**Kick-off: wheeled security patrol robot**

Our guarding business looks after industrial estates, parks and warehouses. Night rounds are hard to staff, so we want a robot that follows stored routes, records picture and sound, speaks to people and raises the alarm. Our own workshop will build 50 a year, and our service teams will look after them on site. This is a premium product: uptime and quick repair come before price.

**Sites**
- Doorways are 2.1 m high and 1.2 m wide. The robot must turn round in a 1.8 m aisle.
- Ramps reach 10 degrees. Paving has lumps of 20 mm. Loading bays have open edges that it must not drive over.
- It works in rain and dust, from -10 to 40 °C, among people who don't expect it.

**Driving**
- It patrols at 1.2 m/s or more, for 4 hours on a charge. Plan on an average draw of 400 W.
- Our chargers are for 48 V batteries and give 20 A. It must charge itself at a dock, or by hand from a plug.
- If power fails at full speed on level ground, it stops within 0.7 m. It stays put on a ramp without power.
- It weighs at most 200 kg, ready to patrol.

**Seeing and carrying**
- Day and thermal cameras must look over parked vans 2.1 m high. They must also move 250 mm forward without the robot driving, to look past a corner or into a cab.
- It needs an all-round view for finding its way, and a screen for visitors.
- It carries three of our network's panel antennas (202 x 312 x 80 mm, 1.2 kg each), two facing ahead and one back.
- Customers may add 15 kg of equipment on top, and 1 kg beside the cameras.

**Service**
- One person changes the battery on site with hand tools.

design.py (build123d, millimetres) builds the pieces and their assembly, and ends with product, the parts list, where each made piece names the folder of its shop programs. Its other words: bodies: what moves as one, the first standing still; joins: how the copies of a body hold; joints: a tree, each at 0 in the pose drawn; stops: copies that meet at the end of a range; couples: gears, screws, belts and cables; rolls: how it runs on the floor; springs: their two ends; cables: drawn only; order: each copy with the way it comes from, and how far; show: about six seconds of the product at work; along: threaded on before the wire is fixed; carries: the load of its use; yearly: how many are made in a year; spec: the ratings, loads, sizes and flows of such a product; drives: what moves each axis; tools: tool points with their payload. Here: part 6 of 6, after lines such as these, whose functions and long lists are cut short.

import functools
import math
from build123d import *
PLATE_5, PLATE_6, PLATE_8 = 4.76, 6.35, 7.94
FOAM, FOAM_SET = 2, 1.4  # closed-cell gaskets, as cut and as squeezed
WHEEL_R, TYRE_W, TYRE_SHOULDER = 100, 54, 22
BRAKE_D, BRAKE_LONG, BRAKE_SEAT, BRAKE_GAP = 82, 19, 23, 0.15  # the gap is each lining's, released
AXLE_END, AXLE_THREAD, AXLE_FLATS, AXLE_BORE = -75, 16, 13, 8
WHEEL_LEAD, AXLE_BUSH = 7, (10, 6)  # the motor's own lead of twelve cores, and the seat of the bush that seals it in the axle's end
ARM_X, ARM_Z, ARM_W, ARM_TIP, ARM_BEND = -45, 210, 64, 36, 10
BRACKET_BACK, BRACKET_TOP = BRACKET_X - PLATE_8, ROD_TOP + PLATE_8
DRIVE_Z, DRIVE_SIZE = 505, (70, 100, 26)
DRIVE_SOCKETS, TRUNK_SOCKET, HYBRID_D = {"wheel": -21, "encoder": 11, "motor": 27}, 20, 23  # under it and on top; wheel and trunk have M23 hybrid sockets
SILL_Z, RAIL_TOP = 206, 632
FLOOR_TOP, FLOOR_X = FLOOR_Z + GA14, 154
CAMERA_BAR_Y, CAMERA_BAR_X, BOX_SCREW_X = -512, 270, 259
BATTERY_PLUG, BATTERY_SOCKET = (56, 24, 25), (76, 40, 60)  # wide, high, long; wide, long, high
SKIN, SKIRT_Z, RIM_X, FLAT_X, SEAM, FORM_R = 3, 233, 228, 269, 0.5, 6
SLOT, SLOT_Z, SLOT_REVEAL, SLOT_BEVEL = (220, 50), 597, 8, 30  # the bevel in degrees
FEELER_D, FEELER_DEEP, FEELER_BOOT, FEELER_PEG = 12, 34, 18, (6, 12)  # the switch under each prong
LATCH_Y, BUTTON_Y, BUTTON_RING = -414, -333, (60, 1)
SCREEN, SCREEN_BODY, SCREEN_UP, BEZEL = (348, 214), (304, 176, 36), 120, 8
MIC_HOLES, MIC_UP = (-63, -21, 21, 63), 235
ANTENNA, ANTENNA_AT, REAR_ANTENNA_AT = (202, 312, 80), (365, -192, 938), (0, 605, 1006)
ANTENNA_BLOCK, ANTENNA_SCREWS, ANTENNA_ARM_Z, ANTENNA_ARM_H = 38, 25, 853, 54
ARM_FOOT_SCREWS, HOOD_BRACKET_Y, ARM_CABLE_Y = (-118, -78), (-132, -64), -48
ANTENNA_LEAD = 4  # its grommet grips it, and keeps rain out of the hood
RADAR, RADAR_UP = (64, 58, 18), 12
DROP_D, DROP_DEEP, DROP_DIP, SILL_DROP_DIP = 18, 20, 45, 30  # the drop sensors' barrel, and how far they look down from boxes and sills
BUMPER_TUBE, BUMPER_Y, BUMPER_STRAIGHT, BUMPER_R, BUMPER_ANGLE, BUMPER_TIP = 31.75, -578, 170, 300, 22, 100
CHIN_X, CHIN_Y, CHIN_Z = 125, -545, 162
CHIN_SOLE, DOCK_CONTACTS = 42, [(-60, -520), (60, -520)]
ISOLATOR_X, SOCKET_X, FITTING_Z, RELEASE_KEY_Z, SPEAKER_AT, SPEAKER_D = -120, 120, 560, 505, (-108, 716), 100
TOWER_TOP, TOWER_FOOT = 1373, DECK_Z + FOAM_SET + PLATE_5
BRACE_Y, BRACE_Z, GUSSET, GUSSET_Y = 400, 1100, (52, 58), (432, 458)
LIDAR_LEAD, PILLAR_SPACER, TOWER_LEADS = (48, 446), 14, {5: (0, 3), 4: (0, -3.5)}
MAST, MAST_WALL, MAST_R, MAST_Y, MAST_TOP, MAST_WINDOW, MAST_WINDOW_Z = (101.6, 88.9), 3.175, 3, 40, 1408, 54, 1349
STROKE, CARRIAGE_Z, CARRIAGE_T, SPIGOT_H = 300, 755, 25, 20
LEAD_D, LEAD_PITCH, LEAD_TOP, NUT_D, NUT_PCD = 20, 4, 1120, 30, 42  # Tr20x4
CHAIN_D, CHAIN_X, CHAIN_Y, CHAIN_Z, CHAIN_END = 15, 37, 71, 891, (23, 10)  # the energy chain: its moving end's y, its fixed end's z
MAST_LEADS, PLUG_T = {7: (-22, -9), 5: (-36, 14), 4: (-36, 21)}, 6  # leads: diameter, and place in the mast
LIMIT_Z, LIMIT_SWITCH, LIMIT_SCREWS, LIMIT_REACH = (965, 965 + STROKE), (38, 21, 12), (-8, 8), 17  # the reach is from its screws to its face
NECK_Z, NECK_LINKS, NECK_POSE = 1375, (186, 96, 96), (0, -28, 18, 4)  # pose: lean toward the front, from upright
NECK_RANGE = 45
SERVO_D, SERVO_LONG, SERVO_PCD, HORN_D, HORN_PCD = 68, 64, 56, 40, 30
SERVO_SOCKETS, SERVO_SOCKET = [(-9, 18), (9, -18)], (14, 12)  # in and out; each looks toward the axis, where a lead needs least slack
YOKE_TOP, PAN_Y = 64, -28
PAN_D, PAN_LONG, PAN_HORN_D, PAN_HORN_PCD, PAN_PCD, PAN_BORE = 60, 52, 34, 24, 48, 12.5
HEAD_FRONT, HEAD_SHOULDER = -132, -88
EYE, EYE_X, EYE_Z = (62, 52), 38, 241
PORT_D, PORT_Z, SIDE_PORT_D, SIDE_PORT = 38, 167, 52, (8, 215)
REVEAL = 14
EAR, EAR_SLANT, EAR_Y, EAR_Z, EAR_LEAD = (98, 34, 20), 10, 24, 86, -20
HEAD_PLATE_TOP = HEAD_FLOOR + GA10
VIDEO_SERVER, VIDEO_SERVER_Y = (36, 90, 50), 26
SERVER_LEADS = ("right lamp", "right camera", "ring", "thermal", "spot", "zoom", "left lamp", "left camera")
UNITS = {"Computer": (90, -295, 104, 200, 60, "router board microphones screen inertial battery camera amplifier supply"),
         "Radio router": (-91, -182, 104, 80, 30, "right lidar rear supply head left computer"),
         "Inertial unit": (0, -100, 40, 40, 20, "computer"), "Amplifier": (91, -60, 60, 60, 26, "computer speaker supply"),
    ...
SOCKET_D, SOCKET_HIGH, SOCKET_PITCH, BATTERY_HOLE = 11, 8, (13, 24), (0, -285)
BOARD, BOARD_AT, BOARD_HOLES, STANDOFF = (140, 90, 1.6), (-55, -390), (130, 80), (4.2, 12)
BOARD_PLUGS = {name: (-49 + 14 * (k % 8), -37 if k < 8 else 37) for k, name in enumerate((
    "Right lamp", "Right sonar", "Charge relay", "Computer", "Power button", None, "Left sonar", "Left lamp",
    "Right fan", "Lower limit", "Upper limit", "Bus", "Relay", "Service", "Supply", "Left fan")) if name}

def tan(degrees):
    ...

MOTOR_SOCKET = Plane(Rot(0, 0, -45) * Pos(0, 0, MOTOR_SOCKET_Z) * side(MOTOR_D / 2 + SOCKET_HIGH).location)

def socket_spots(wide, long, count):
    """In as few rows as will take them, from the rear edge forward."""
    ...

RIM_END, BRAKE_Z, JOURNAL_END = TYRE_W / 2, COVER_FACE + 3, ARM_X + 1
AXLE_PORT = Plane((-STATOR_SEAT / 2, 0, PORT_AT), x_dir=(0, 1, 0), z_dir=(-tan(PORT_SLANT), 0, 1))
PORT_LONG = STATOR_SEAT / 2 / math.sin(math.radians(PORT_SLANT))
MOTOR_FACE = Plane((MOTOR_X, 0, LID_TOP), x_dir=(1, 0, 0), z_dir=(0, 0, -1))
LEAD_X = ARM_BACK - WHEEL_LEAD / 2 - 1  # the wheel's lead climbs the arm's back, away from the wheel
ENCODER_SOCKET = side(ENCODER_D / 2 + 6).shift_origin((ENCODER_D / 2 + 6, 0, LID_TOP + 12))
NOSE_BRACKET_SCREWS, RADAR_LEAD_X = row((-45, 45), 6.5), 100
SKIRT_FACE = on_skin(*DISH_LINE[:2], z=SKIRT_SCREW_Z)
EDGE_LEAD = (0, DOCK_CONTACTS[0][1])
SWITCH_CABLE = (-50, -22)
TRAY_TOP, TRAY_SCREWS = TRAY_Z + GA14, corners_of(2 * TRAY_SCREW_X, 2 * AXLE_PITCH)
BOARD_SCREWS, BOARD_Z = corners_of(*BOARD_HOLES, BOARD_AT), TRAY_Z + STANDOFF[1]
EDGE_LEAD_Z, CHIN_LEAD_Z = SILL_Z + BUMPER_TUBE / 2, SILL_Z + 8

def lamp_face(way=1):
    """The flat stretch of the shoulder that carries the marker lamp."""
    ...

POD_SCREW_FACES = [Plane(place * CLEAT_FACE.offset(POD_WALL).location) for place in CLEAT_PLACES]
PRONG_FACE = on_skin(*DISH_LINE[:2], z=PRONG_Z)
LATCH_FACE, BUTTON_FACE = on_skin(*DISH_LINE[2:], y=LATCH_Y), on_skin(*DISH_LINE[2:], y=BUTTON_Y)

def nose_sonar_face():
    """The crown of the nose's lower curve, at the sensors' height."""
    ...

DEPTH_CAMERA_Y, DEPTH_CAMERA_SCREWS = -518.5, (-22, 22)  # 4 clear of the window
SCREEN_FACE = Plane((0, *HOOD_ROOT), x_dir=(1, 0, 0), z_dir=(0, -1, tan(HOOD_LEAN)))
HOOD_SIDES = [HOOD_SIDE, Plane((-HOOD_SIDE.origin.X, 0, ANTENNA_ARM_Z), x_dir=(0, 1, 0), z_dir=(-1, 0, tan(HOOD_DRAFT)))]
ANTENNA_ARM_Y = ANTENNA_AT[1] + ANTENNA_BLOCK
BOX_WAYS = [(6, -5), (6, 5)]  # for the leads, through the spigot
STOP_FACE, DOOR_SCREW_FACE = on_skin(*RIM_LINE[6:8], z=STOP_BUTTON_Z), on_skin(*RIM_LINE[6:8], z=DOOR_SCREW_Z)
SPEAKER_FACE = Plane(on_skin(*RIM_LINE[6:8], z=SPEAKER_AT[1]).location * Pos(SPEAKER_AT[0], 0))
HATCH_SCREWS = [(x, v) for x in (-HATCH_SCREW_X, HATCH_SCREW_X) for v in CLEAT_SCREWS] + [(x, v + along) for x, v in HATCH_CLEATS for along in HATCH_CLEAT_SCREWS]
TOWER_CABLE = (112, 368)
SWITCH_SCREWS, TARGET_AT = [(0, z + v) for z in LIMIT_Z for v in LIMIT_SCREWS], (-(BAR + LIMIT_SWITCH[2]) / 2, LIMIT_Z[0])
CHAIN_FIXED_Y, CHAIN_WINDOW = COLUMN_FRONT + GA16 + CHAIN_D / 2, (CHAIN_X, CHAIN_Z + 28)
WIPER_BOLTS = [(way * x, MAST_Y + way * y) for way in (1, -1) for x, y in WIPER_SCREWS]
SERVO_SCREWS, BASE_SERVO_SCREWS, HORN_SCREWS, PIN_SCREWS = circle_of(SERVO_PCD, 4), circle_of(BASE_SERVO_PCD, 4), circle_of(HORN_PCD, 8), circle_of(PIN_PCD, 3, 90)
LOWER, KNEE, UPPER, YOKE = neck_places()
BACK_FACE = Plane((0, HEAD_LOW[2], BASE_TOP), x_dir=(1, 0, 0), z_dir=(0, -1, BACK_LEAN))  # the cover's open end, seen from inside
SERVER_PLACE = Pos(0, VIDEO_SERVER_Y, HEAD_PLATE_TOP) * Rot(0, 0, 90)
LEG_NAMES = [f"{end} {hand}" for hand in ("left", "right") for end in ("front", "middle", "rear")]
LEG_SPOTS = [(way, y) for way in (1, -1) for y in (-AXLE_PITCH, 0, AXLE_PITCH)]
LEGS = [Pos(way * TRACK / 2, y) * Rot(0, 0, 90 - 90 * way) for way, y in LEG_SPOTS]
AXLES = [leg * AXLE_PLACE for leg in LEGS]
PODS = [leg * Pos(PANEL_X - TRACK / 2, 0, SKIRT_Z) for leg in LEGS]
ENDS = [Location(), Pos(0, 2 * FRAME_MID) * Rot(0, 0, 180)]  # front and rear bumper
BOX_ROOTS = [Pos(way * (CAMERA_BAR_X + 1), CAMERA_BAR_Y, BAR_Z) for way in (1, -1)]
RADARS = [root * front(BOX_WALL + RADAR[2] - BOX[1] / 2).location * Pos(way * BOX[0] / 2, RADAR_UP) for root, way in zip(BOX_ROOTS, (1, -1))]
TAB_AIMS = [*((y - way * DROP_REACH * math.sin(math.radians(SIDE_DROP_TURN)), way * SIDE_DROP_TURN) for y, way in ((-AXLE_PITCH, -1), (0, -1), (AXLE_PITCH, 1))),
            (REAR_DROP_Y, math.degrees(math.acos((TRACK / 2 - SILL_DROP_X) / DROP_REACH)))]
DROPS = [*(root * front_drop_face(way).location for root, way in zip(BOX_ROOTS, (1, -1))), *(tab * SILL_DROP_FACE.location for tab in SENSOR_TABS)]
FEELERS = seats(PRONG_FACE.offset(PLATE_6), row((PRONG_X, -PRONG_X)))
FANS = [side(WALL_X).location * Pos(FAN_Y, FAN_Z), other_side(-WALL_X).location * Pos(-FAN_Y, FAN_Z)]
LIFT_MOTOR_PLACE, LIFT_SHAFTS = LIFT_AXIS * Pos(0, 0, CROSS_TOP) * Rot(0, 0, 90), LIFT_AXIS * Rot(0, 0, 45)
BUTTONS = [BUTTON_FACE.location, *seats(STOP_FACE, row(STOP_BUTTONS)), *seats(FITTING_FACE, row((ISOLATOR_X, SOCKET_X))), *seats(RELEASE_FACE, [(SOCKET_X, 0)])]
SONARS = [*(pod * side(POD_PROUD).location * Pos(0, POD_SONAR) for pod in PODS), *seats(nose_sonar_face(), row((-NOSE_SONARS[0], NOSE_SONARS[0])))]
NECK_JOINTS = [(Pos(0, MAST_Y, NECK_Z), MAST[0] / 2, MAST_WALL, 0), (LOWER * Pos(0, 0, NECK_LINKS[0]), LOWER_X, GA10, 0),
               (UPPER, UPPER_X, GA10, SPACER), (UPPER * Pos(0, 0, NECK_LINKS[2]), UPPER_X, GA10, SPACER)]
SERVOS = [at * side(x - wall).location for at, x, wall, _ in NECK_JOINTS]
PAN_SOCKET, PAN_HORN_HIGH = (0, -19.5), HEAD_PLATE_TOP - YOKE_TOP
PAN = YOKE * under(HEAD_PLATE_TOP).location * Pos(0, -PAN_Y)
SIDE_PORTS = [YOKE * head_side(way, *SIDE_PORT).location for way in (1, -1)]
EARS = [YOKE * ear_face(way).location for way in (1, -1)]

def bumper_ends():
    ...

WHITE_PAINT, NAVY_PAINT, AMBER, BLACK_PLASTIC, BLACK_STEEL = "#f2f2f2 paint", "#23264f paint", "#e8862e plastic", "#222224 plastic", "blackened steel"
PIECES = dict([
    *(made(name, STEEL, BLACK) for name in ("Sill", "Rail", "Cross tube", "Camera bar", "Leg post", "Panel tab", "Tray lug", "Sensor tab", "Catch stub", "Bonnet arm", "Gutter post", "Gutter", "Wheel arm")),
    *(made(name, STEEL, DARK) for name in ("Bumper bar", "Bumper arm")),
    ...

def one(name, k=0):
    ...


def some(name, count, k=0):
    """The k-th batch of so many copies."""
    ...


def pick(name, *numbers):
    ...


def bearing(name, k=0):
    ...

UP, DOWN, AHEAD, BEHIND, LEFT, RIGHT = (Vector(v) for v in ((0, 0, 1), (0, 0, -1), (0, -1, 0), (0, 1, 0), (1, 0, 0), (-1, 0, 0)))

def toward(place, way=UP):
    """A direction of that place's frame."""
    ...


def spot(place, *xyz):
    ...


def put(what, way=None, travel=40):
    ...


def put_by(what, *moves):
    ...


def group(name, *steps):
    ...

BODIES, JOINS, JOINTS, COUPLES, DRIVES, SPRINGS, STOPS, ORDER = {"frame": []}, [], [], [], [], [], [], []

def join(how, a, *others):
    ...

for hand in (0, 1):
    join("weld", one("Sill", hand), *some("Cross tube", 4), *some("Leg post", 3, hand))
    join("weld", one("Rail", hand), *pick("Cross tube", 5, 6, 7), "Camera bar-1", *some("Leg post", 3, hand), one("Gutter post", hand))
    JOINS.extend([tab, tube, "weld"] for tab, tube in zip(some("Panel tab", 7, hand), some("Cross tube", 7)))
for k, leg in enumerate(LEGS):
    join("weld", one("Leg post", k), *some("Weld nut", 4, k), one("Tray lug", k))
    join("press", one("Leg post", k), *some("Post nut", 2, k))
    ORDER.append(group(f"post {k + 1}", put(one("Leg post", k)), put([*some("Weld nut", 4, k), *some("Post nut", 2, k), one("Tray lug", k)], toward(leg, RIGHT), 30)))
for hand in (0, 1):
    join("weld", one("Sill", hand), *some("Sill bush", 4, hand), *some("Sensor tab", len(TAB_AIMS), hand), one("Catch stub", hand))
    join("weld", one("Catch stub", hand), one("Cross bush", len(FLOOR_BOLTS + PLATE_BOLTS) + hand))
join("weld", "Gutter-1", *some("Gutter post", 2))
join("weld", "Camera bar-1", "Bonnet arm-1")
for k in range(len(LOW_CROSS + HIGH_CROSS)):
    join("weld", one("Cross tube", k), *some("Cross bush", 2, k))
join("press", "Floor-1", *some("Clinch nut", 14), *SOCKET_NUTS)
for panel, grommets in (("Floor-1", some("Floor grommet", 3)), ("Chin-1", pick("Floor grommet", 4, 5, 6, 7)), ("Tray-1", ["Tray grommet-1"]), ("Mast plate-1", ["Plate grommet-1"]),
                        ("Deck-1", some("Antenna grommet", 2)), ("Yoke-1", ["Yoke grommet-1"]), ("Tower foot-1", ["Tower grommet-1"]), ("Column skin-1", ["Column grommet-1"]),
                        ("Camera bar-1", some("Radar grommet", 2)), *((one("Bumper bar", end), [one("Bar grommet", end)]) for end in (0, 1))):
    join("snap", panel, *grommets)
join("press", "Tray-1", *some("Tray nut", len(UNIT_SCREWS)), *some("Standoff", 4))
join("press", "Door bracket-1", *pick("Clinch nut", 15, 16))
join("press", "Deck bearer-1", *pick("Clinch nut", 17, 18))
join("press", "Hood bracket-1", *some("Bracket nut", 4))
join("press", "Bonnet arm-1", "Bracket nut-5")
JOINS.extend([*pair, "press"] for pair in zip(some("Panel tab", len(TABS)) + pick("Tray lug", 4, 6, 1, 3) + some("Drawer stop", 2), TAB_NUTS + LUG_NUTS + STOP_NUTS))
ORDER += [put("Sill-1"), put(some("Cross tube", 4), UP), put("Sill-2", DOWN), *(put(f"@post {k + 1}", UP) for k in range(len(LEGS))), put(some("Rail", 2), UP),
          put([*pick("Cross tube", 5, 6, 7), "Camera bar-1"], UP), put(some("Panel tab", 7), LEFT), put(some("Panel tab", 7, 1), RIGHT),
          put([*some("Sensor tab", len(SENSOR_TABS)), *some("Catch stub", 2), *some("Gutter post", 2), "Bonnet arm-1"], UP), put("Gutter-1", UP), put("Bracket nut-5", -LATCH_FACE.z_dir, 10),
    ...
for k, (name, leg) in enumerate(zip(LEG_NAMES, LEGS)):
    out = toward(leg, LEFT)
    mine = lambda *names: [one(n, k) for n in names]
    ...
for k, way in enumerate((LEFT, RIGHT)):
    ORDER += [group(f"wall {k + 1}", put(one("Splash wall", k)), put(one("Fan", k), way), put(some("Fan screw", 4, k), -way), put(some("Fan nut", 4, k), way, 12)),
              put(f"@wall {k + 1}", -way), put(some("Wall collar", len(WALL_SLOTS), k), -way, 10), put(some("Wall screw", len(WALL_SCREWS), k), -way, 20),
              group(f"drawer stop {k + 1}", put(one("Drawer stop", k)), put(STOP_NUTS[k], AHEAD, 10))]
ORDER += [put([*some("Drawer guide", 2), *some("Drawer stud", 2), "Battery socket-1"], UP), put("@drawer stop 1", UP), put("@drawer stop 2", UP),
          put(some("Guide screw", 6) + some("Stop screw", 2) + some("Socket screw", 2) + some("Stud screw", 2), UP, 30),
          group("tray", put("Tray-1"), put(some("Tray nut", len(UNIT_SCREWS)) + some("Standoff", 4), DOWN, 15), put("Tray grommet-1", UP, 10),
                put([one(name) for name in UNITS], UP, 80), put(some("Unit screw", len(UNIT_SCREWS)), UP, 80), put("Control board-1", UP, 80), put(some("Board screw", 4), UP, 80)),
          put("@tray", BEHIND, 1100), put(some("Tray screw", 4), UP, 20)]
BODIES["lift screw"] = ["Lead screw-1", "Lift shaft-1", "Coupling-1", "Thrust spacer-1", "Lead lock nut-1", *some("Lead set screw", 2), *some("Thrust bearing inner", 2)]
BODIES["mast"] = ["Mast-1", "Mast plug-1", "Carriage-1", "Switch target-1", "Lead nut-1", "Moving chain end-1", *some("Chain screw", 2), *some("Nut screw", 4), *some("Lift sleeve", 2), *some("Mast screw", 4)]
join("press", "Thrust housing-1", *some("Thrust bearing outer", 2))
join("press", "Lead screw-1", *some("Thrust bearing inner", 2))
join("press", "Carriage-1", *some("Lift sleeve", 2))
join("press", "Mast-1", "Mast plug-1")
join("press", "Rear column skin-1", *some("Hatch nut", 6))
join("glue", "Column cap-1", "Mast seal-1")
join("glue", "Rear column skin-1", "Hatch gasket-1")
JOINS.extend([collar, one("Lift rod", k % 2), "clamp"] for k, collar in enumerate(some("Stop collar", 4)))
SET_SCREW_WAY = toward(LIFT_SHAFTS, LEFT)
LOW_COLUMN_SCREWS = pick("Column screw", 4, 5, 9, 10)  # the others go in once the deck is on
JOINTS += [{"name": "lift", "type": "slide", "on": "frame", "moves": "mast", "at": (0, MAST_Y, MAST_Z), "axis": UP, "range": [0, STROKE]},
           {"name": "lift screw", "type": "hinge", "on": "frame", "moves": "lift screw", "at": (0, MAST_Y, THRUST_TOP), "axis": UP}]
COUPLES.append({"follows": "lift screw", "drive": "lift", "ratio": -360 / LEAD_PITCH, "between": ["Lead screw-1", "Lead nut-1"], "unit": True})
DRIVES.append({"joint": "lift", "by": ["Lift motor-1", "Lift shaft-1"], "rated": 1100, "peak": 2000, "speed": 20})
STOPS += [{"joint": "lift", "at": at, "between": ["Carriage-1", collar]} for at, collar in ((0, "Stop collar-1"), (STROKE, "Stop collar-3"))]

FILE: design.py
ORDER += [
    group("lead screw", put("Thrust housing-1"), put(bearing("Thrust"), DOWN, 65), put("Thrust spacer-1", UP), put(bearing("Thrust", 1), UP), put(["Lead screw-1", "Lead nut-1"], UP, 60),
          put("Lead lock nut-1", DOWN, 55), put("Coupling-1", DOWN, 50), put("Lead set screw-2", SET_SCREW_WAY, 30)),
    group("carriage", put("Carriage-1"), put(some("Lift sleeve", 2), UP, 30), put("Moving chain end-1", DOWN), put(some("Chain screw", 2), DOWN, 15)),
    group("front skin", put("Column skin-1"), put("Fixed chain end-1", BEHIND), put([*some("Chain screw", 2, 1), "Column grommet-1"], AHEAD, 15)),
    group("rear skin", put("Rear column skin-1"), put(some("Hatch nut", 6), LEFT, 10)),
    group("hood bracket", put("Hood bracket-1"), *(put(some("Bracket nut", 2, k), -face.z_dir, 10) for k, face in enumerate(HOOD_SIDES))),
    group("deck bearer", put("Deck bearer-1"), put(pick("Clinch nut", 17, 18), DOWN, 10)),
    group("door bracket", put("Door bracket-1"), put(pick("Clinch nut", 15, 16), -DOOR_SCREW_FACE.z_dir, 10)),
    group("lift", put("Mast plate-1"), put("Plate grommet-1", UP, 15), put(["Lift motor-1", "Lift shaft-1"], DOWN), put(some("Motor screw", 4, 6), UP, 20),
          put("@lead screw", UP), put(some("Housing screw", 4), UP, 20),
          put("Lead set screw-1", SET_SCREW_WAY, 30), put([*some("Lift rod", 2), *some("Column post", 2), *some("Pillar", 4)], UP), put(some("Foot screw", 8), DOWN, 20),
          put(some("Stop collar", 2), UP, 570), put("@carriage", UP, 560), put(some("Nut screw", 4), UP, 60), put(some("Stop collar", 2, 1), UP, 230),
          put(some("Collar screw", 4), BEHIND, 20), put("Mast-1", UP, 530), put("Mast plug-1", UP, 100),
          put(some("Mast screw", 2), LEFT, 15), put(some("Mast screw", 2, 1), RIGHT, 15), put("Switch target-1", AHEAD, 10), put(some("Limit switch", 2), RIGHT, 20), put(some("Switch screw", 4), RIGHT, 25),
          put("@front skin", LEFT, 150), put("@rear skin", RIGHT, 150), put(LOW_COLUMN_SCREWS[:2], AHEAD, 15), put(LOW_COLUMN_SCREWS[2:], BEHIND, 15),
          put("@hood bracket", UP), put("@door bracket", UP), put(some("Hood bracket screw", 4) + some("Door bracket screw", 2), UP, 15)),
    put("@lift", UP, 160), put("@deck bearer", UP), put(some("Plate screw", 6), UP, 25)]

# ---------------------------------------------------------------- body
join("glue", "Deck-1", "Microphones-1", "Screen gasket-1", "Column seal-1", *some("Foot gasket", 2))
join("glue", "Gutter-1", "Bonnet seal-1")
join("glue", "Nose-1", "Drip strip-1")
join("glue", "Window frame-1", "Nose-1", "Nose window-1")
join("glue", "Rear door-1", "Loudspeaker-1", "Door gasket-1", *pick("Pod cleat", 13, 14), *some("Hatch cleat", 2))
ORDER += [group("camera bracket", put("Nose bracket-1"), put("Depth camera-1", AHEAD), put(some("Depth camera screw", 2), BEHIND, 12)),
          put_by("@camera bracket", DOWN * 90, AHEAD * 200), put(some("Nose bracket screw", 2), DOWN, 15), put("Bonnet seal-1", UP, 10),
          group("deck", put("Deck-1"), put("Screen gasket-1", SCREEN_FACE.z_dir, 10), put("Screen-1", SCREEN_FACE.z_dir, 50), put(some("Screen screw", 4), -SCREEN_FACE.z_dir, 12),
                put("Microphones-1", -SCREEN_FACE.z_dir, 10), *(put(one("Antenna grommet", k), face.z_dir, 15) for k, face in enumerate(HOOD_SIDES))),
          put("@deck", UP, 700), put(some("Deck screw", 2), UP, 12), put(some("Pillar spacer", 4) + some("Foot gasket", 2), UP, 10), put("Column seal-1", UP, 540),
          put(pick("Column screw", 1, 2, 3), AHEAD, 15), put(pick("Column screw", 6, 7, 8), BEHIND, 15),
          put("Hatch gasket-1", RIGHT, 10), put("Column hatch-1", RIGHT, 20), put(some("Hatch screw", 6), RIGHT, 12)]
for k, (hand, way, box) in enumerate((("Left", LEFT, "Corner box-1"), ("Right", RIGHT, "Right corner box-1"))):
    join("glue", f"{hand} shell-1", one("Marker lamp", k))
    join("glue", f"{hand} panel-1", *some("Pod cleat", 6, k))
    join("glue", box, one("Corner radar", k))
    join("glue", one("Feeler switch", k), one("Prong", k))
    join("weld", f"{hand} antenna arm-1", one("Arm rib", k))
    ORDER += [put(f"{hand} shell-1", way, 200), put(one("Marker lamp", k), lamp_face(way.X).z_dir, 10),
              group(f"{hand} panel", put(f"{hand} panel-1"), put(some("Pod cleat", 6, k), way, 10)), put(f"@{hand} panel", way, 180), put(one("Panel screw", k), way, 15),
              put(some("Panel collar", 6, k), way, 10), put(some("Long panel screw", 6, k), way, 20),
              group(f"{hand} box", put(box), put(one("Corner radar", k), BEHIND, 70), put(one("Drop sensor", k), toward(DROPS[k]), 60),
                    put_by(one("Sensor nut", k), toward(DROPS[k]) * -18, BEHIND * 40), put(one("Box lid", k), BEHIND), put(some("Small tapping screw", 4, k), BEHIND, 12)),
              put(f"@{hand} box", way, 50), put(one("Box screw", k), UP, 20),
              group(f"{hand} arm", put(f"{hand} antenna arm-1"), put(one("Arm rib", k), AHEAD)), put(f"@{hand} arm", way), put(some("Arm foot screw", 2, k), HOOD_SIDES[k].z_dir, 25),
              put(one("Front antenna", k), AHEAD), put(some("Antenna screw", 2, k), BEHIND, 20)]
for k, (pod, copy) in enumerate(zip(PODS, [name for hand in (0, 1) for name in (*some("Pod", 2, hand), one("Rear pod", hand))])):
    out = toward(pod, LEFT)
    ORDER += [group(f"pod {k + 1}", put(copy), put(one("Ultrasonic sensor", k), out, 25), put(one("Panel nut", k), -out, 150)), put(f"@pod {k + 1}", out, 150),
              *(put(some("Pod screw", 2, 2 * k + i), toward(pod, face.z_dir), 16) for i, face in enumerate(POD_SCREW_FACES))]
ORDER += [group("nose", put("Nose-1"), put("Window frame-1", BEHIND, 10), put("Nose window-1", BEHIND, 10), put("Drip strip-1", DOWN, 10), put("Button ring-1", BUTTON_FACE.z_dir, 10),
                put(some("Prong plate", 2), PRONG_FACE.z_dir), put(some("Prong screw", 4), -PRONG_FACE.z_dir, 15),
                put(some("Feeler switch", 2), PRONG_FACE.z_dir), put(some("Feeler nut", 2), -PRONG_FACE.z_dir), put(some("Prong", 2), PRONG_FACE.z_dir, 15),
                put(pick("Ultrasonic sensor", 7, 8), nose_sonar_face().z_dir, 25), put(pick("Panel nut", 7, 8), -nose_sonar_face().z_dir, 25),
                put("Power button-1", BUTTON_FACE.z_dir, 35), put("Panel nut-9", -BUTTON_FACE.z_dir, 35)),
          put_by("@nose", Vector(0, -1.5, 6), AHEAD * 30, UP * 20, AHEAD * 270), put(some("Nose screw", 3), SKIRT_FACE.z_dir, 12), put("Bonnet knob-1", LATCH_FACE.z_dir, 15),
          group("rear door", put("Rear door-1"), put(some("Stop button", 2), STOP_FACE.z_dir, 55), put(["Isolator-1", "Charging socket-1", "Release key-1"], BEHIND, 55),
                put(pick("Panel nut", 10, 11), -STOP_FACE.z_dir, 55), put(pick("Panel nut", 12, 13, 14), AHEAD, 45), put(["Loudspeaker-1", *pick("Pod cleat", 13, 14), *some("Hatch cleat", 2)], AHEAD),
                put("Door gasket-1", BEHIND, 10)),
          put_by("@rear door", BEHIND * 8, UP * 8, BEHIND * 100), put(some("Cover screw", 3), BEHIND, 12), put(pick("Cover screw", 4, 5), DOOR_SCREW_FACE.z_dir, 12),
          group("battery", put("Drawer-1"), put("Battery-1", UP), put(some("Battery screw", 4), DOWN, 15)), put("@battery", BEHIND, 1200), put(some("Lock screw", 2), BEHIND, 30),
          *(put_by(one(name, k), UP * 100, way * 30, BEHIND * 250) for name in ("Drawer catch", "Catch screw") for k, way in enumerate((RIGHT, LEFT))),
          put("Battery hatch-1", BEHIND), put(some("Battery hatch screw", len(HATCH_SCREWS)), BEHIND, 20)]

# ---------------------------------------------------------------- bumpers, welded (MIG), then powder-coated
join("glue", "Bumper apron-1", *some("Bumper arm", 2))
for end, way in enumerate((AHEAD, BEHIND)):
    bar, plugs = one("Bumper bar", end), some("Tube plug", 2, end)
    join("weld", bar, *some("Bumper arm", 2, end))
    join("glue", bar, one("Safety edge", end))
    join("press", bar, *plugs)
    ORDER += [group(f"bumper {end + 1}", put(bar), put(some("Bumper arm", 2, end), -way), put(one("Safety edge", end), way), put(one("Bar grommet", end), -way, 10),
                    *([put("Bumper apron-1", UP)] if way is AHEAD else []), *(put(cap, toward(ENDS[end] * place), 20) for cap, place in zip(plugs, bumper_ends()))),
              put_by(f"@bumper {end + 1}", way * 6, DOWN * 60)]
ORDER += [put(some("Bumper shim", 4), DOWN), put(some("Bumper bolt", 4), RIGHT, 45), put(some("Bumper bolt", 4, 1), LEFT, 45)]

# ---------------------------------------------------------------- tower, welded (MIG), then powder-coated
for k, leg in enumerate(("Left tower leg-1", "Right tower leg-1")):
    join("weld", leg, "Tower foot-1", "Tower top-1", "Tower brace-1", *some("Gusset", 2, k), *some("Foot gusset", 2, k), one("Top gusset", k), one("Tower rib", k))
join("weld", "Antenna stay-1", "Tower brace-1", "Stay plate-1")
ORDER += [group("tower", put("Tower foot-1"), put(["Left tower leg-1", "Right tower leg-1"], UP), put("Tower brace-1", DOWN), put("Tower top-1", UP), put(some("Gusset", 4), DOWN, 20),
                *(put([*some("Foot gusset", 2, k), one("Top gusset", k), one("Tower rib", k)], way) for k, way in enumerate((LEFT, RIGHT))),
                put("Antenna stay-1", BEHIND), put("Stay plate-1", BEHIND), put("Tower grommet-1", UP, 15), put("Lidar-1", UP), put_by(some("Lidar screw", 4), DOWN * 90, AHEAD * 200)),
          put("@tower", UP), put(some("Tower screw", 4), UP, 25), put("Rear antenna-1", BEHIND), put(some("Antenna screw", 2, 2), AHEAD, 20),
          group("cap", put("Column cap-1"), put(some("Mast wiper", 2), DOWN), put(some("Wiper screw", len(WIPER_BOLTS)), DOWN, 18), put("Mast seal-1", UP, 10)),
          put("@cap", UP, 120), put(some("Cap screw", 4), UP, 20)]

# ---------------------------------------------------------------- neck and head
NECK_NAMES = ("neck base", "neck middle", "neck upper", "tilt")
NECK_BODIES = ("mast", "lower link", "knee link", "upper link", "yoke")
INNER_LINKS, OUTER_LINKS = ("Mast-1", "Lower link-1", "Upper link-1", "Upper link-1"), ("Lower link-1", "Knee link-1", "Knee link-1", "Yoke-1")
IDLER_PINS = [*some("Short idler pin", 2), *some("Long idler pin", 2)]
HORN_BOLTS = [some(name, len(HORN_SCREWS), k) for name in ("Horn screw", "Long horn screw") for k in (0, 1)]
PAN_BOLTS, SPACERS = some("Horn screw", 4, 4), [[], [], ["Joint spacer-1"], ["Joint spacer-2"]]
# each joint's servo, horn, screws, rated and peak torque
NECK_DRIVES = [("Base servo-1", "Base horn-1", some("Base servo screw", 4), 40, 82), *((one("Neck servo", k), one("Neck horn", k), some("Servo screw", 4, k), 24, 54) for k in range(3))]
BODIES.update({"lower link": ["Lower link-1"], "knee link": ["Knee link-1"], "upper link": ["Upper link-1"], "yoke": ["Yoke-1", "Yoke grommet-1", "Pan horn-1", *PAN_BOLTS]})
for k, (name, (servo, horn, screws, rated, peak)) in enumerate(zip(NECK_NAMES, NECK_DRIVES)):
    BODIES[INNER_LINKS[k][:-2].lower()] += [servo, one("Idler bearing outer", k), *screws]
    BODIES[OUTER_LINKS[k][:-2].lower()] += [horn, one("Idler bearing inner", k), IDLER_PINS[k], one("Horn dowel", k), *some("Idler screw", 3, k), *HORN_BOLTS[k], *SPACERS[k]]
    join("press", INNER_LINKS[k], one("Idler bearing outer", k))
    join("press", OUTER_LINKS[k], one("Horn dowel", k))
    JOINTS.append({"name": name, "type": "hinge", "on": NECK_BODIES[k], "moves": NECK_BODIES[k + 1], "at": spot(NECK_JOINTS[k][0], 0, 0, 0), "axis": LEFT, "range": [-NECK_RANGE, NECK_RANGE]})
    DRIVES.append({"joint": name, "by": [servo, horn], "rated": rated, "peak": peak, "speed": 30, "brake": True})
BODIES["head"] = [*(one(name) for name in ("Head base", "Head cover", "Head back", "Pan servo", "Slip ring", "Port bezel", "Spot lamp", "Camera rack", "Zoom camera", "Thermal camera",
                                           "Eye glass", "Thermal window", "Head plate", "Video server", "Base gasket", "Back gasket")),
                  *(copy for name in ("Ear", "Warning lamp", "Eye bezel", "Side bezel", "Side camera", "Server screw") for copy in some(name, 2)),
                  *some("Servo screw", 4, 3), *some("Head screw", 8), *some("Rack screw", 4), *some("Camera screw", 4), *some("Head plate nut", 6), *some("Head plate screw", 6)]
JOINTS.append({"name": "pan", "type": "hinge", "on": "yoke", "moves": "head", "at": spot(PAN, 0, 0, 0), "axis": toward(YOKE)})
DRIVES.append({"joint": "pan", "by": ["Pan servo-1", "Pan horn-1"], "rated": 5, "peak": 11, "speed": 60})
join("glue", "Pan servo-1", "Slip ring-1")
join("press", "Head plate-1", *some("Head plate nut", 6))
join("glue", "Head base-1", *some("Ear", 2), *some("Warning lamp", 2), "Base gasket-1")
join("glue", "Head cover-1", *some("Eye bezel", 2), *some("Side bezel", 2), "Port bezel-1", "Back gasket-1")
join("glue", "Port bezel-1", "Spot lamp-1")
for k, window in enumerate(("Thermal window-1", "Eye glass-1")):
    join("glue", one("Eye bezel", k), window)
    join("glue", one("Side bezel", k), one("Side camera", k))


def servo_steps(k, way):
    servo, horn, screws, *_ = NECK_DRIVES[k]
    return [put_by([servo, horn], RIGHT * 6, way * 110), put(screws, LEFT, 12), put(bearing("Idler", k), RIGHT, 10)]


def cheek_steps(k):
    return [put(one("Horn dowel", k), LEFT, 20), put(IDLER_PINS[k], RIGHT, 25), put(HORN_BOLTS[k], LEFT, 25), put(some("Idler screw", 3, k), RIGHT, 10)]


HEAD_UP, HEAD_AHEAD = toward(YOKE), toward(YOKE, AHEAD)
ORDER += [
    *servo_steps(0, UP), group("lower link", put("Lower link-1"), *servo_steps(1, BEHIND)), put("@lower link", UP, 80), *cheek_steps(0),
    put("Knee link-1", toward(KNEE), 90), *cheek_steps(1),
    group("upper link", put("Upper link-1"), *servo_steps(2, toward(UPPER, BEHIND)), *servo_steps(3, toward(UPPER, BEHIND)), put(some("Joint spacer", 2), LEFT, 10)),
    put("@upper link", toward(UPPER), 90), *cheek_steps(2),
    group("head cover", put("Head cover-1"), put([*some("Eye bezel", 2), "Port bezel-1"], -HEAD_AHEAD, 20), put(["Eye glass-1", "Thermal window-1", "Spot lamp-1"], -HEAD_AHEAD, 20),
          *(put_by(one(name, k), toward(SIDE_PORTS[k]) * -25, HEAD_AHEAD * -130) for name in ("Side bezel", "Side camera") for k in (0, 1)), put("Back gasket-1", -HEAD_AHEAD, 10)),
    group("camera rack", put("Camera rack-1"), put(["Zoom camera-1", "Thermal camera-1"], HEAD_UP), put(some("Camera screw", 4), -HEAD_UP, 10)),
    group("head plate", put("Head plate-1"), put(some("Head plate nut", 6), HEAD_UP, 10), put(["Pan servo-1", "Pan horn-1"], HEAD_UP, 70), put(some("Servo screw", 4, 3), -HEAD_UP, 12),
          put(["Slip ring-1", "Video server-1"], HEAD_UP, 20), put(some("Server screw", 2), HEAD_UP, 10), put("@camera rack", HEAD_UP, 60), put(some("Rack screw", 4), HEAD_UP, 12)),
    group("head", put("Head base-1"), put("@head plate", HEAD_UP, 70), put(some("Head plate screw", 6), -HEAD_UP, 12), put("Base gasket-1", HEAD_UP, 30),
          put("@head cover", HEAD_AHEAD, 230), put("Head back-1", -HEAD_AHEAD, 60), put(some("Head screw", 6), -HEAD_UP, 60), put(pick("Head screw", 7, 8), -toward(YOKE, BACK_FACE.z_dir), 40),
          *(put(one(name, k), toward(EARS[k]), 15) for name in ("Warning lamp", "Ear") for k in (0, 1)),
          put("Yoke-1", -HEAD_UP), put(PAN_BOLTS, -HEAD_UP, 15), put("Yoke grommet-1", -HEAD_UP, 10)),
    put("@head", HEAD_UP, 90), *cheek_steps(3)]

# ---------------------------------------------------------------- cables
# A lead of several cores is drawn as one, without its keyed plugs and the ties that hold it to tray, frame and tower every 150
# Leads that pass a bore or grommet are threaded from their far end, whose crimped contacts go into their plug afterwards; a wheel's lead passes collar, arm and nut so too.
CABLES = []


def cable(d, *corners, finish="black rubber"):
    """A lead along corners, each a point of the frame or (body, point); it bends round each at 3.3 diameters."""
    bodies, points = zip(*((c[0], Vector(c[1])) if len(c) == 2 else ("frame", Vector(c)) for c in corners))
    runs = [(b - a).normalized() for a, b in zip(points, points[1:])]
    through = [(bodies[0], points[0], runs[0])]
    for body, p, before, after in zip(bodies[1:], points[1:], runs, runs[1:]):
        reach = max(3.3 * d * tan(before.get_angle(after) / 2), 2)
        through += [(body, p - before * reach, before), (body, p + after * reach, after)]
    through.append((bodies[-1], points[-1], runs[-1]))
    CABLES.append({"d": d, "finish": finish, "through": [[body, tuple(p), tuple(way)] for body, p, way in through]})


def on(body, place, *points):
    return [(body, spot(place, *p)) for p in points]


def behind(place, *depths, at=(0, 0)):
    """Points on the axis of a fitting, behind its face."""
    return [spot(place, *at, -depth) for depth in depths]


def socket(name, lead):
    x, y, wide, long, high, leads = UNITS[name]
    u, v = socket_spots(wide, long, len(leads.split()))[leads.split().index(lead)]
    return (x + u, y + v, TRAY_TOP + high + SOCKET_HIGH)


def plug(name):
    return (BOARD_AT[0] + BOARD_PLUGS[name][0], BOARD_AT[1] + BOARD_PLUGS[name][1], BOARD_Z + BOARD[2])


def down_to(end, z, *by):
    """Along the harness at height z, past the places by, and down into a socket."""
    return [*((*place, z) for place in by), (*end[:2], z), end]


def link(d, a, b, z, *by, **more):
    cable(d, a, (*a[:2], z), *down_to(b, z, *by), **more)


# Rails
#   48 V, 80 A: battery > its socket > main fuse > isolator > contactor > bus bar, and back by its negative rail; 16 mm2.
#   Charging, 20 A: the chin's contacts (dock) or the charging socket (by hand) > charge diodes > charge relay > charging fuse of 25 A > battery. The diodes keep contacts and socket dead.
#     The relay is shut without power, so either charger wakes a flat battery; the control board opens it when the pack is full or too hot, and before the robot leaves the dock.
#     In the cold it stays shut: the battery's management holds the charge back, and feeds the battery's heater from the charger until the cells are at 5 degrees.
#   Battery data: its management reports charge, current, cell voltages and temperatures by CAN, through the socket's signal contacts, to the computer.
#   24 V, 40 A: converter 24 V, from the bus bar and back to it. It falls with the contactor, and the wheels' friction brakes close.
#   12 V, 20 A (13 A used): converter 12 V, fed ahead of the contactor through the auxiliary fuse, so that computer and control board stay on after a stop.
#     The branch fuses give each load its own pair, plus and 0 V: computer 7.5 A, router 5 A, screen, amplifier, safety relay and board 3 A, release battery 1 A.
#   Brake release, 24 V 3 A: release battery > key on the rear door > bus bar > trunks > brakes. It works with the main battery flat or out, and the key's other contacts stop the drives.
# Drivers
#   Hub motor (48 V, 15 A peak; 3 x 1 mm2) with Hall board, encoder and brake (9 x 0.14 mm2), and the steering encoder: the leg's drive.
#     The motor's lead runs unbroken through axle and kingpin to an M23 hybrid plug on the drive.
#     Its trunk holds 48 V, 24 V and return in 2.5 mm2, and the brake release, CAN, and two channels each of safe stop, safe speed and "ahead".
#   Steering motors (24 V, 6 A peak) and lift motor (48 V, 4.5 A peak): drivers of their own on CAN, through the leg's drive and from the bus bar.
#   Base servo (48 V, 7 A peak) and neck servos (4.5 A peak): drivers, brakes and encoders of their own, chained by 1.5 mm2 and CAN on a fuse of 15 A; the last outlet is capped.
#   Pan servo (48 V, 1.5 A): a lead of its own, 0.25 mm2 and CAN, from a blade fuse of 2 A in the bus bar, through energy chain, neck and slip ring.
#   Cameras and lamps of the head: the video server, which has 12 V and Ethernet from the router through the slip ring. Lidar and the three antennas: the router.
#   Safety relay: stop buttons, bumper edges, feelers, radars, drop sensors, sonar unit, the drives' "ahead", the release key and the charging socket's pilot are its inputs.
#     Its instant outputs are wired to each drive's safe stop, which brakes in 0.3 m from full speed; after 0.8 s it drops the contactor's coil, and reads its mirror contact back.
#     A drive gives "ahead" while both channels of its steering encoder read within 5 degrees of straight and its wheel doesn't turn backward. The bus bar chains the six.
#     The relay lifts the safe speed of 0.2 m/s only with that chain shut and both radars' fields clear for 1.2 m. From 0.2 m/s the drives stop in 11 mm, inside an edge's 20.
#     With the chain open, anything within 300 of a pod's sensor stops the robot, so that it can't crab or turn into a person. With a plug in the charging socket it doesn't move.
#     Drop sensors see both tracks 710 ahead of the front wheels and 510 behind the rear ones, and the ground 180 abeam of each wheel.
#     Each trips on a lost echo, or where the ground falls by 50 within 20 ms; the crest of a ramp of 10 degrees falls by under 7 in that time at full speed.
#     After an edge, feeler, pod sensor or drop sensor has tripped, a reset lets the robot creep away from it.
#   Fans, marker lamps, nose sensors, limit switches, power button, charge relay and the safety relay's reset: the control board.
#   Screen, microphones, depth camera, inertial unit and amplifier: the computer.
RED = "#c0281e rubber"
DRIVE_X, DRIVE_FOOT, DRIVE_TOP = BRACKET_BACK + DRIVE_SIZE[2] / 2, DRIVE_Z - DRIVE_SIZE[1] / 2 - SOCKET_HIGH, DRIVE_Z + DRIVE_SIZE[1] / 2 + SOCKET_HIGH
OVER_RAIL, TRUNK_X, LEAD_LOOP_X = RAIL_TOP + 14, 127, AXLE_END - 24
for k, (name, leg, axle, sonar, (way, y)) in enumerate(zip(LEG_NAMES, LEGS, AXLES, SONARS, LEG_SPOTS)):
    knuckle, carrier = f"{name} knuckle", f"{name} carrier"
    to_drive = lambda lead, z: on("frame", leg, (DRIVE_X, DRIVE_SOCKETS[lead], z), (DRIVE_X, DRIVE_SOCKETS[lead], DRIVE_FOOT))
    cable(2, *on(knuckle, axle, (30, 0, BRAKE_Z + BRAKE_LONG), (30, 0, 9)))
    cable(WHEEL_LEAD, *on(knuckle, axle * AXLE_PORT.location, (0, 0, 6), (0, 0, -PORT_LONG)),
          *on(knuckle, leg, (LEAD_LOOP_X, 0, WHEEL_R), (LEAD_LOOP_X, 0, 141), (LEAD_X, 0, 154), (LEAD_X, 0, ARM_Z + 4.5), (0, 0, ARM_Z + 4.5)),
          *on(carrier, leg, (0, 0, 446), (8, -53, 446)), *on("frame", leg, (8, -53, 390), (-70, -44, 390)), *to_drive("wheel", 420))
    cable(5, *on(carrier, leg * MOTOR_FACE.location * MOTOR_SOCKET.location, (0, 0, 0), (0, 0, 20)), *on(carrier, leg, (-20, 44, 384)), *on("frame", leg, (-70, 42, 384), (-105, 36, 415)),
          *to_drive("motor", 415))
    cable(3, *on(carrier, leg * ENCODER_SOCKET.location, (0, 0, 0), (0, 0, 14)), *on(carrier, leg, (48, 0, 400), (48, -30, 400)),
          *on("frame", leg, (30, -34, 365), (-30, -34, 365), (-90, -32, 434)), *to_drive("encoder", 434))
    cable(3, *behind(sonar, 20, 40), *on("frame", leg, (20, 54, 439), (-20, 54, 439), (-80, 44, 436), (-135, 44, 436), (-135, 44, OVER_RAIL), (-200, 44, OVER_RAIL)),
          *down_to(socket("Sonar unit", f"pod{k + 1}"), 594 + y / 100, spot(leg, -200, 44, 0)[:2]))
    top, end = spot(leg, DRIVE_X, TRUNK_SOCKET, DRIVE_TOP), socket("Bus bar", f"leg{k + 1}")
    down = (way * TRUNK_X, top[1])
    if y > 0:
        link(10, top, end, OVER_RAIL)
    else:
        cable(10, top, (*top[:2], OVER_RAIL), (*down, OVER_RAIL), *down_to(end, 580 if y else 568, down, (down[0], 280)))

for d, (u, v), end, z, lane, finish in ((8, (-5, 2), socket("Main fuse", "battery"), 545, [], RED), (8, (5, 2), socket("Bus bar", "battery"), 536, [(-36, -130), (-36, 300)], "black rubber"),
                                        (4, (0, -6), socket("Computer", "battery"), 556, [], "black rubber")):
    link(d, (BATTERY_HOLE[0] + u, BATTERY_HOLE[1] + v, FLOOR_TOP + BATTERY_SOCKET[2]), end, z, *lane, finish=finish)
cable(8, *behind(BUTTONS[3], 40, at=(5, 0)), *down_to(socket("Main fuse", "isolator"), FITTING_Z, (ISOLATOR_X + 5, -160)), finish=RED)
cable(8, *behind(BUTTONS[3], 40, 70, at=(-5, 0)), *down_to(socket("Contactor", "in"), 572), finish=RED)
cable(5, *behind(BUTTONS[4], 30, 70, at=(-5, 0)), *down_to(socket("Charge diodes", "socket"), 552, (115, 545)), finish=RED)
cable(5, *behind(BUTTONS[4], 30, at=(5, 0)), *down_to(socket("Bus bar", "socket"), FITTING_Z, (SOCKET_X + 5, 570)))
cable(3, *behind(BUTTONS[4], 30, 60, at=(0, -6)), *down_to(socket("Safety relay", "pilot"), FITTING_Z + 6))
link(5, (*DOCK_CONTACTS[1], CHIN_Z + DROP_DEEP), socket("Charge diodes", "dock"), 546, finish=RED)
link(5, (*DOCK_CONTACTS[0], CHIN_Z + DROP_DEEP), socket("Bus bar", "dock"), 547, (-44, -420), (-44, 300))
link(5, socket("Charge diodes", "out"), socket("Charge relay", "diodes"), 536, finish=RED)
link(5, socket("Charge relay", "fuse"), socket("Main fuse", "charge"), 538, finish=RED)
link(3, socket("Charge relay", "coil"), plug("Charge relay"), 562)
link(8, socket("Contactor", "out"), socket("Bus bar", "contactor"), 581, finish=RED)
link(4, socket("Contactor", "auxiliary"), socket("Auxiliary fuse", "in"), 566, finish=RED)
link(4, socket("Auxiliary fuse", "out"), socket("Converter 12 V", "in"), 590, finish=RED)
link(4, socket("Converter 12 V", "return"), socket("Bus bar", "return"), 534)
link(4, socket("Contactor", "coil"), socket("Safety relay", "contactor"), 556)
link(7, socket("Bus bar", "in24"), socket("Converter 24 V", "in"), 558)
link(8, socket("Bus bar", "out24"), socket("Converter 24 V", "out"), 566)
link(7, socket("Converter 12 V", "out"), socket("Branch fuses", "in"), 536)
for d, fuse, end, z, *lane in ((5, "computer", socket("Computer", "supply"), 560), (4, "router", socket("Radio router", "supply"), 542, (-54, 100)), (4, "amplifier", socket("Amplifier", "supply"), 532),
                               (4, "board", plug("Supply"), 552, (-52, 100)), (4, "safety", socket("Safety relay", "supply"), 544), (3, "release", socket("Release battery", "charge"), 556)):
    link(d, socket("Branch fuses", fuse), end, z, *lane)
cable(5, *behind(BUTTONS[5], 40, 60, at=(-6, 0)), (SOCKET_X - 6, 560, 596), *down_to(socket("Release battery", "key"), 596, (-100, 300)))
cable(4, *behind(BUTTONS[5], 40, 75), (SOCKET_X, 545, 586), *down_to(socket("Bus bar", "release"), 586))
cable(3, *behind(BUTTONS[5], 40, 80, at=(6, 0)), *down_to(socket("Safety relay", "key"), 540, (SOCKET_X, 540)))
link(5, socket("Safety relay", "bus"), socket("Bus bar", "stop"), 548)
link(4, socket("Safety relay", "ahead"), socket("Bus bar", "ahead"), 542)
link(4, socket("Safety relay", "sonars"), socket("Sonar unit", "relay"), 542)
link(3, plug("Bus"), socket("Bus bar", "board"), 564, (-40, 100))
link(3, plug("Relay"), socket("Safety relay", "board"), 584, (-40, 100))
link(4, plug("Computer"), socket("Computer", "board"), 574)
link(5, socket("Computer", "router"), socket("Radio router", "computer"), 568)
link(3, socket("Computer", "inertial"), socket("Inertial unit", "computer"), 552)
link(4, socket("Computer", "amplifier"), socket("Amplifier", "computer"), 565)
cable(6, *behind(LIFT_MOTOR_PLACE * MOTOR_SOCKET.location, 0, -22), *down_to(socket("Bus bar", "lift"), 540, (30, 160)))
cable(4, *behind(SPEAKER_FACE.location, SKIN + 42, 60), *down_to(socket("Amplifier", "speaker"), 610, (SPEAKER_AT[0], 600), (91, 300)))
# The nose's five leads hang in loops, so that it can be set down ahead of the robot.
cable(3, *behind(BUTTONS[0], 30 - BUTTON_RING[1], 45), (20, -455, 560), (20, -455, 340), (-20, -455, 340), *down_to(plug("Power button"), 520, (-20, -455)))
cable(4, (72, DEPTH_CAMERA_Y, SLOT_Z), *down_to(socket("Computer", "camera"), SLOT_Z, (72, -400)))
for d, x, end, *lane in ((6, 0, socket("Computer", "screen")), (4, 12, socket("Branch fuses", "screen"), (50, 0), (50, 100))):
    cable(d, *behind(SCREEN_FACE.location, SCREEN_BODY[2] - FOAM_SET, 66, at=(x, SCREEN_UP)), *down_to(end, 585, (x, -146), *lane))
cable(3, *behind(SCREEN_FACE.location, SKIN + 5, 30, at=(-20, MIC_UP)), (-20, -108, 890), (-20, -165, 720), *down_to(socket("Computer", "microphones"), 578, (-20, -165)))
cable(4, (0, BUMPER_Y - BUMPER_TUBE, EDGE_LEAD_Z), (0, -570, EDGE_LEAD_Z), (0, CHIN_Y - 6, CHIN_LEAD_Z), (*EDGE_LEAD, CHIN_LEAD_Z), (*EDGE_LEAD, 540),
      *down_to(socket("Safety relay", "edge1"), 608, (0, -460), (56, -100)))
cable(4, spot(ENDS[1], 0, BUMPER_Y - BUMPER_TUBE, EDGE_LEAD_Z), (0, 630, EDGE_LEAD_Z), (35, 612, 244), (170, 612, 244), (170, 612, 640), (125, 612, 640),
      *down_to(socket("Safety relay", "edge2"), 600, (100, 580)))  # round the floor's edge, clear of the battery's way

for k, (hand, way) in enumerate((("Left", 1), ("Right", -1))):
    to_relay = lambda lead, z, *by: down_to(socket("Safety relay", lead), z, *by)
    cable(4, *behind(BUTTONS[2 - k], 48, 62), (way * 135, 600, 700), *to_relay(f"button{k + 1}", 590, (way * 135, 600)))
    cable(3, *behind(FANS[k], -2, 20, at=(0, -16)), *down_to(plug(f"{hand} fan"), 577, (way * 62, 100), (way * 62, -100)))
    cable(3, *behind(lamp_face(way).location, 0, 25), (way * 112, -327, 680), *down_to(plug(f"{hand} lamp"), 571, (way * 112, -327)))
    cable(3, *behind(SONARS[7 - k], 20, 55), (way * 110, -490, 340), (way * 80, -455, 340), *down_to(plug(f"{hand} sonar"), 526, (way * 80, -455)))
    cable(3, *behind(FEELERS[k], FEELER_DEEP, 48), (way * 166, -506, 520), (way * 215, -506, 520), (way * 215, -506, 340), (way * 190, -485, 340), (way * 190, -485, 640), (way * 140, -485, 640),
          *to_relay(f"feeler{k + 1}", 614, (way * 140, -470), (way * 100, -400), (way * 100, 300)))
    for n in range(2 + k * len(TAB_AIMS), 2 + (k + 1) * len(TAB_AIMS)):
        tail, bend = behind(DROPS[n], DROP_DEEP, 30)
        y = bend[1]
        cable(3, tail, bend, (way * 190, y, 400), (way * 190, y, 640), (way * 144, y, 640), *to_relay(f"drop{n + 1}", 606, (way * 144, y)))
    inboard = RADAR_LEAD_X - CAMERA_BAR_X - 1
    for lead, start, (y, z), lane in (("radar", behind(RADARS[k], 0, 20, at=(-10 * way, BOX_WAYS[1][1] - RADAR_UP)), BOX_WAYS[1], 622), ("drop", behind(DROPS[k], DROP_DEEP, 33), BOX_WAYS[0], 618)):
        cable(3, *start, *on("frame", BOX_ROOTS[k], (way * 22, y, z), (way * -50, y, z), (way * inboard, -2, z / 2), (way * inboard, 42, z / 2)),
              *to_relay(f"{lead}{k + 1}", lane, (way * RADAR_LEAD_X, -440), (way * 80, 300)))
    cable(ANTENNA_LEAD, *((way * x, y, ANTENNA_ARM_Z) for x, y in ((ANTENNA_AT[0], ANTENNA_ARM_Y), (ANTENNA_AT[0], -134), (250, -134), (232, ARM_CABLE_Y), (150, ARM_CABLE_Y))),
          (way * 70, -157, 720), *down_to(socket("Radio router", hand.lower()), 556, (way * 70, -157)), finish="white rubber")
    x, y, foot = SWITCH_CABLE[0] + 3 * way, SWITCH_CABLE[1], LIMIT_Z[k] - LIMIT_SWITCH[0] / 2
    cable(3, (TARGET_AT[0], y, foot), (TARGET_AT[0], y, foot - 15), (x, y, foot - 60), *down_to(plug(("Lower limit", "Upper limit")[k]), 586 + 4 * k, (x, y)))

(x, y), (_, lidar_y), (_, antenna_y) = TOWER_CABLE, *TOWER_LEADS.values()
cable(5, (*LIDAR_LEAD, TOWER_TOP + PLATE_5), (*LIDAR_LEAD, 1358), (75, 441, 1310), (96, 420, BRACE_Z), (x, y + lidar_y, 830), (x, y + lidar_y, 720), (70, y + lidar_y, 685),
      *down_to(socket("Radio router", "lidar"), 626, (70, y + lidar_y), (-90, 200)), finish="grey rubber")
cable(4, (0, 585, BRACE_Z - 22), (0, 585, 1060), (0, 555, 1060), (0, 500, 1088), (0, BRACE_Y, 1088), (92, BRACE_Y, 1088), (103, BRACE_Y - 5, 1020),
      (x, y + antenna_y, 830), (x, y + antenna_y, 720), (62, y + antenna_y, 685), *down_to(socket("Radio router", "rear"), 606, (62, y + antenna_y), (-72, 200)), finish="grey rubber")

# The energy chain hangs in a loop between column and carriage. It is drawn as a round cable, without the three leads that lie in it
CHAIN_LOOP_Z = CARRIAGE_Z - CHAIN_END[1] - 52
cable(CHAIN_D, (CHAIN_X, CHAIN_FIXED_Y, CHAIN_Z), (CHAIN_X, CHAIN_FIXED_Y, CHAIN_LOOP_Z),
      *(("mast", (CHAIN_X, CHAIN_Y, z)) for z in (CHAIN_LOOP_Z, CARRIAGE_Z - CHAIN_END[1])), finish=BLACK_PLASTIC)
CHAIN_LANES = {7: (CHAIN_X - 3.5, 0), 5: (CHAIN_X + 3, -2), 4: (CHAIN_X + 3, 2.8)}
for (d, (x, v)), end, z, lane in zip(CHAIN_LANES.items(), (socket("Bus bar", "neck"), socket("Radio router", "head"), socket("Bus bar", "pan")), (596, 612, 603), ([(CHAIN_X + 8, -20)], [], [(CHAIN_X + 3, 100)])):
    y, top = CHAIN_FIXED_Y - v, CHAIN_WINDOW[1] - v
    cable(d, (x, y, CHAIN_Z), (x, y, top + 8), (x, -90, top - 1), (x, -150, 720), *down_to(end, z, (x, -150), *lane))


def up_the_mast(d):
    """From the chain's moving end, up the mast's corner past the lead screw, and through the plug."""
    (x, y), (lane, v) = MAST_LEADS[d], CHAIN_LANES[d]
    return [("mast", p) for p in ((lane, CHAIN_Y + v, CARRIAGE_Z - CHAIN_END[1]), (lane, CHAIN_Y + v, LEAD_TOP + 20), (x, MAST_Y + y, NECK_Z - 110))]


def servo_socket(k, out, *leads_on):
    """The mouth of a servo's socket, and points straight ahead of it."""
    (u, v), way = SERVO_SOCKETS[out], 1 if out else -1
    return on(INNER_LINKS[k][:-2].lower(), SERVOS[k], *((u, v + way * (SERVO_SOCKET[0] / 2 + by), -SERVO_LONG - SERVO_SOCKET[1] / 2) for by in (0, *leads_on)))


FIRST, KNEE_MIDDLE = NECK_JOINTS[0][0], NECK_LINKS[1] / 2
RING_FOOT, RING_TOP = HEAD_PLATE_TOP + PAN_LONG - 14, HEAD_PLATE_TOP + PAN_LONG + 16
cable(7, *up_the_mast(7), *servo_socket(0, 0, 30)[::-1])
# The leads that cross a joint lie in a bow inside their link: 219 long where the sockets come to stand 211 apart, and 132 where 121.
cable(7, *servo_socket(0, 1, 60), *on("lower link", LOWER, (5, 0, 96)), *servo_socket(1, 0, 55)[::-1])
cable(7, *servo_socket(1, 1, 16), *on("knee link", KNEE, (-50, -26, 28)), *servo_socket(2, 0, 36)[::-1])
cable(7, *servo_socket(2, 1, 28), *servo_socket(3, 0, 28)[::-1])
for d, back, x, z in ((5, 0, 2.2, 41), (4, 5, -2.4, 47)):  # the video server's lead, and the pan servo's behind it
    cable(d, *up_the_mast(d), *on("mast", FIRST, (*MAST_LEADS[d], 0)), *on("lower link", LOWER, (-42, 22 + back, 110), (-37, 14 + back, NECK_LINKS[0])),
          *on("knee link", KNEE, (-37, 22 + back, KNEE_MIDDLE)), *on("upper link", UPPER, (-37, 14 + back, 0), (-37, 14 + back, 60)),
          *on("yoke", YOKE, (-37, back - 14, 0), (-37, PAN_Y, z), (x, PAN_Y, z), (x, PAN_Y, RING_FOOT)))


def head_lead(d, lead, z, *points):
    """From the video server."""
    x, y, top = spot(SERVER_PLACE, *socket_spots(*VIDEO_SERVER[:2], len(SERVER_LEADS))[SERVER_LEADS.index(lead)], VIDEO_SERVER[2] + SOCKET_HIGH)
    cable(d, *on("head", YOKE, (x, y, top), (x, y, z), *points))


head_lead(4, "ring", 160, (-3, PAN_Y, 160), (-3, PAN_Y, RING_TOP))
cable(2.5, *on("head", YOKE, (3, PAN_Y, RING_TOP), (3, PAN_Y, 152), (3, PAN_Y - PAN_SOCKET[1], 152), (3, PAN_Y - PAN_SOCKET[1], HEAD_PLATE_TOP + PAN_LONG + SERVO_SOCKET[1])))
head_lead(2.5, "spot", PORT_Z, (0, -60, PORT_Z), (0, HEAD_FRONT + REVEAL + 30, PORT_Z))
for way, hand, camera, back, face, ear in zip((1, -1), ("left", "right"), ("zoom", "thermal"), (-10, -40), SIDE_PORTS, EARS):
    head_lead(3, camera, 165, (way * EYE_X, back + 30, 200), (way * EYE_X, back + 30, EYE_Z), (way * EYE_X, back, EYE_Z))
    head_lead(2.5, f"{hand} camera", 160, *behind(YOKE.inverse() * face, 45, REVEAL + 14))
    head_lead(2.5, f"{hand} lamp", 145, (way * 66, EAR_Y + EAR_LEAD, 145), *behind(YOKE.inverse() * ear, 27, 0, at=(way * EAR_LEAD, 0)))

STEER = [f"{name} steering" for name in LEG_NAMES]
product = {
    "name": "Six-wheeled security patrol robot",
    "yearly": 50,
    "pieces": PIECES, "bodies": BODIES, "joins": JOINS, "joints": JOINTS, "couples": COUPLES, "drives": DRIVES, "springs": SPRINGS, "stops": STOPS,
    "cables": CABLES, "order": ORDER,
    "rolls": {"along": AHEAD, "wheels": [[f"{name} wheel", one("Tyre", k)] for k, name in enumerate(LEG_NAMES)]},
    "tools": [{"on": "Head base-1", "at": spot(YOKE, 0, PAN_Y, EYE_Z), "payload_kg": 1}],
    "carries": [{"on": ["Deck-1"], "newtons": 150}],
    "show": [{"move": {"roll": 600}, "seconds": 1.4},
             {"move": {"lift": STROKE, **dict.fromkeys(STEER, 60)}, "seconds": 1.2},
             {"move": {"neck base": 20, "neck middle": 25, "neck upper": -30, "tilt": 15, "pan": 70}, "seconds": 1.1},
             {"move": {"neck base": -15, "tilt": -20, "pan": -70, "front left suspension": 25, "middle right suspension": 25}, "seconds": 1.1},
             {"move": {**dict.fromkeys([*STEER, *NECK_NAMES, "lift", "pan", "front left suspension", "middle right suspension"], 0)}, "seconds": 1.2}],
    "spec": {"grams": 150000, "volts": 48, "watts": 400, "run_hours": 4},
}
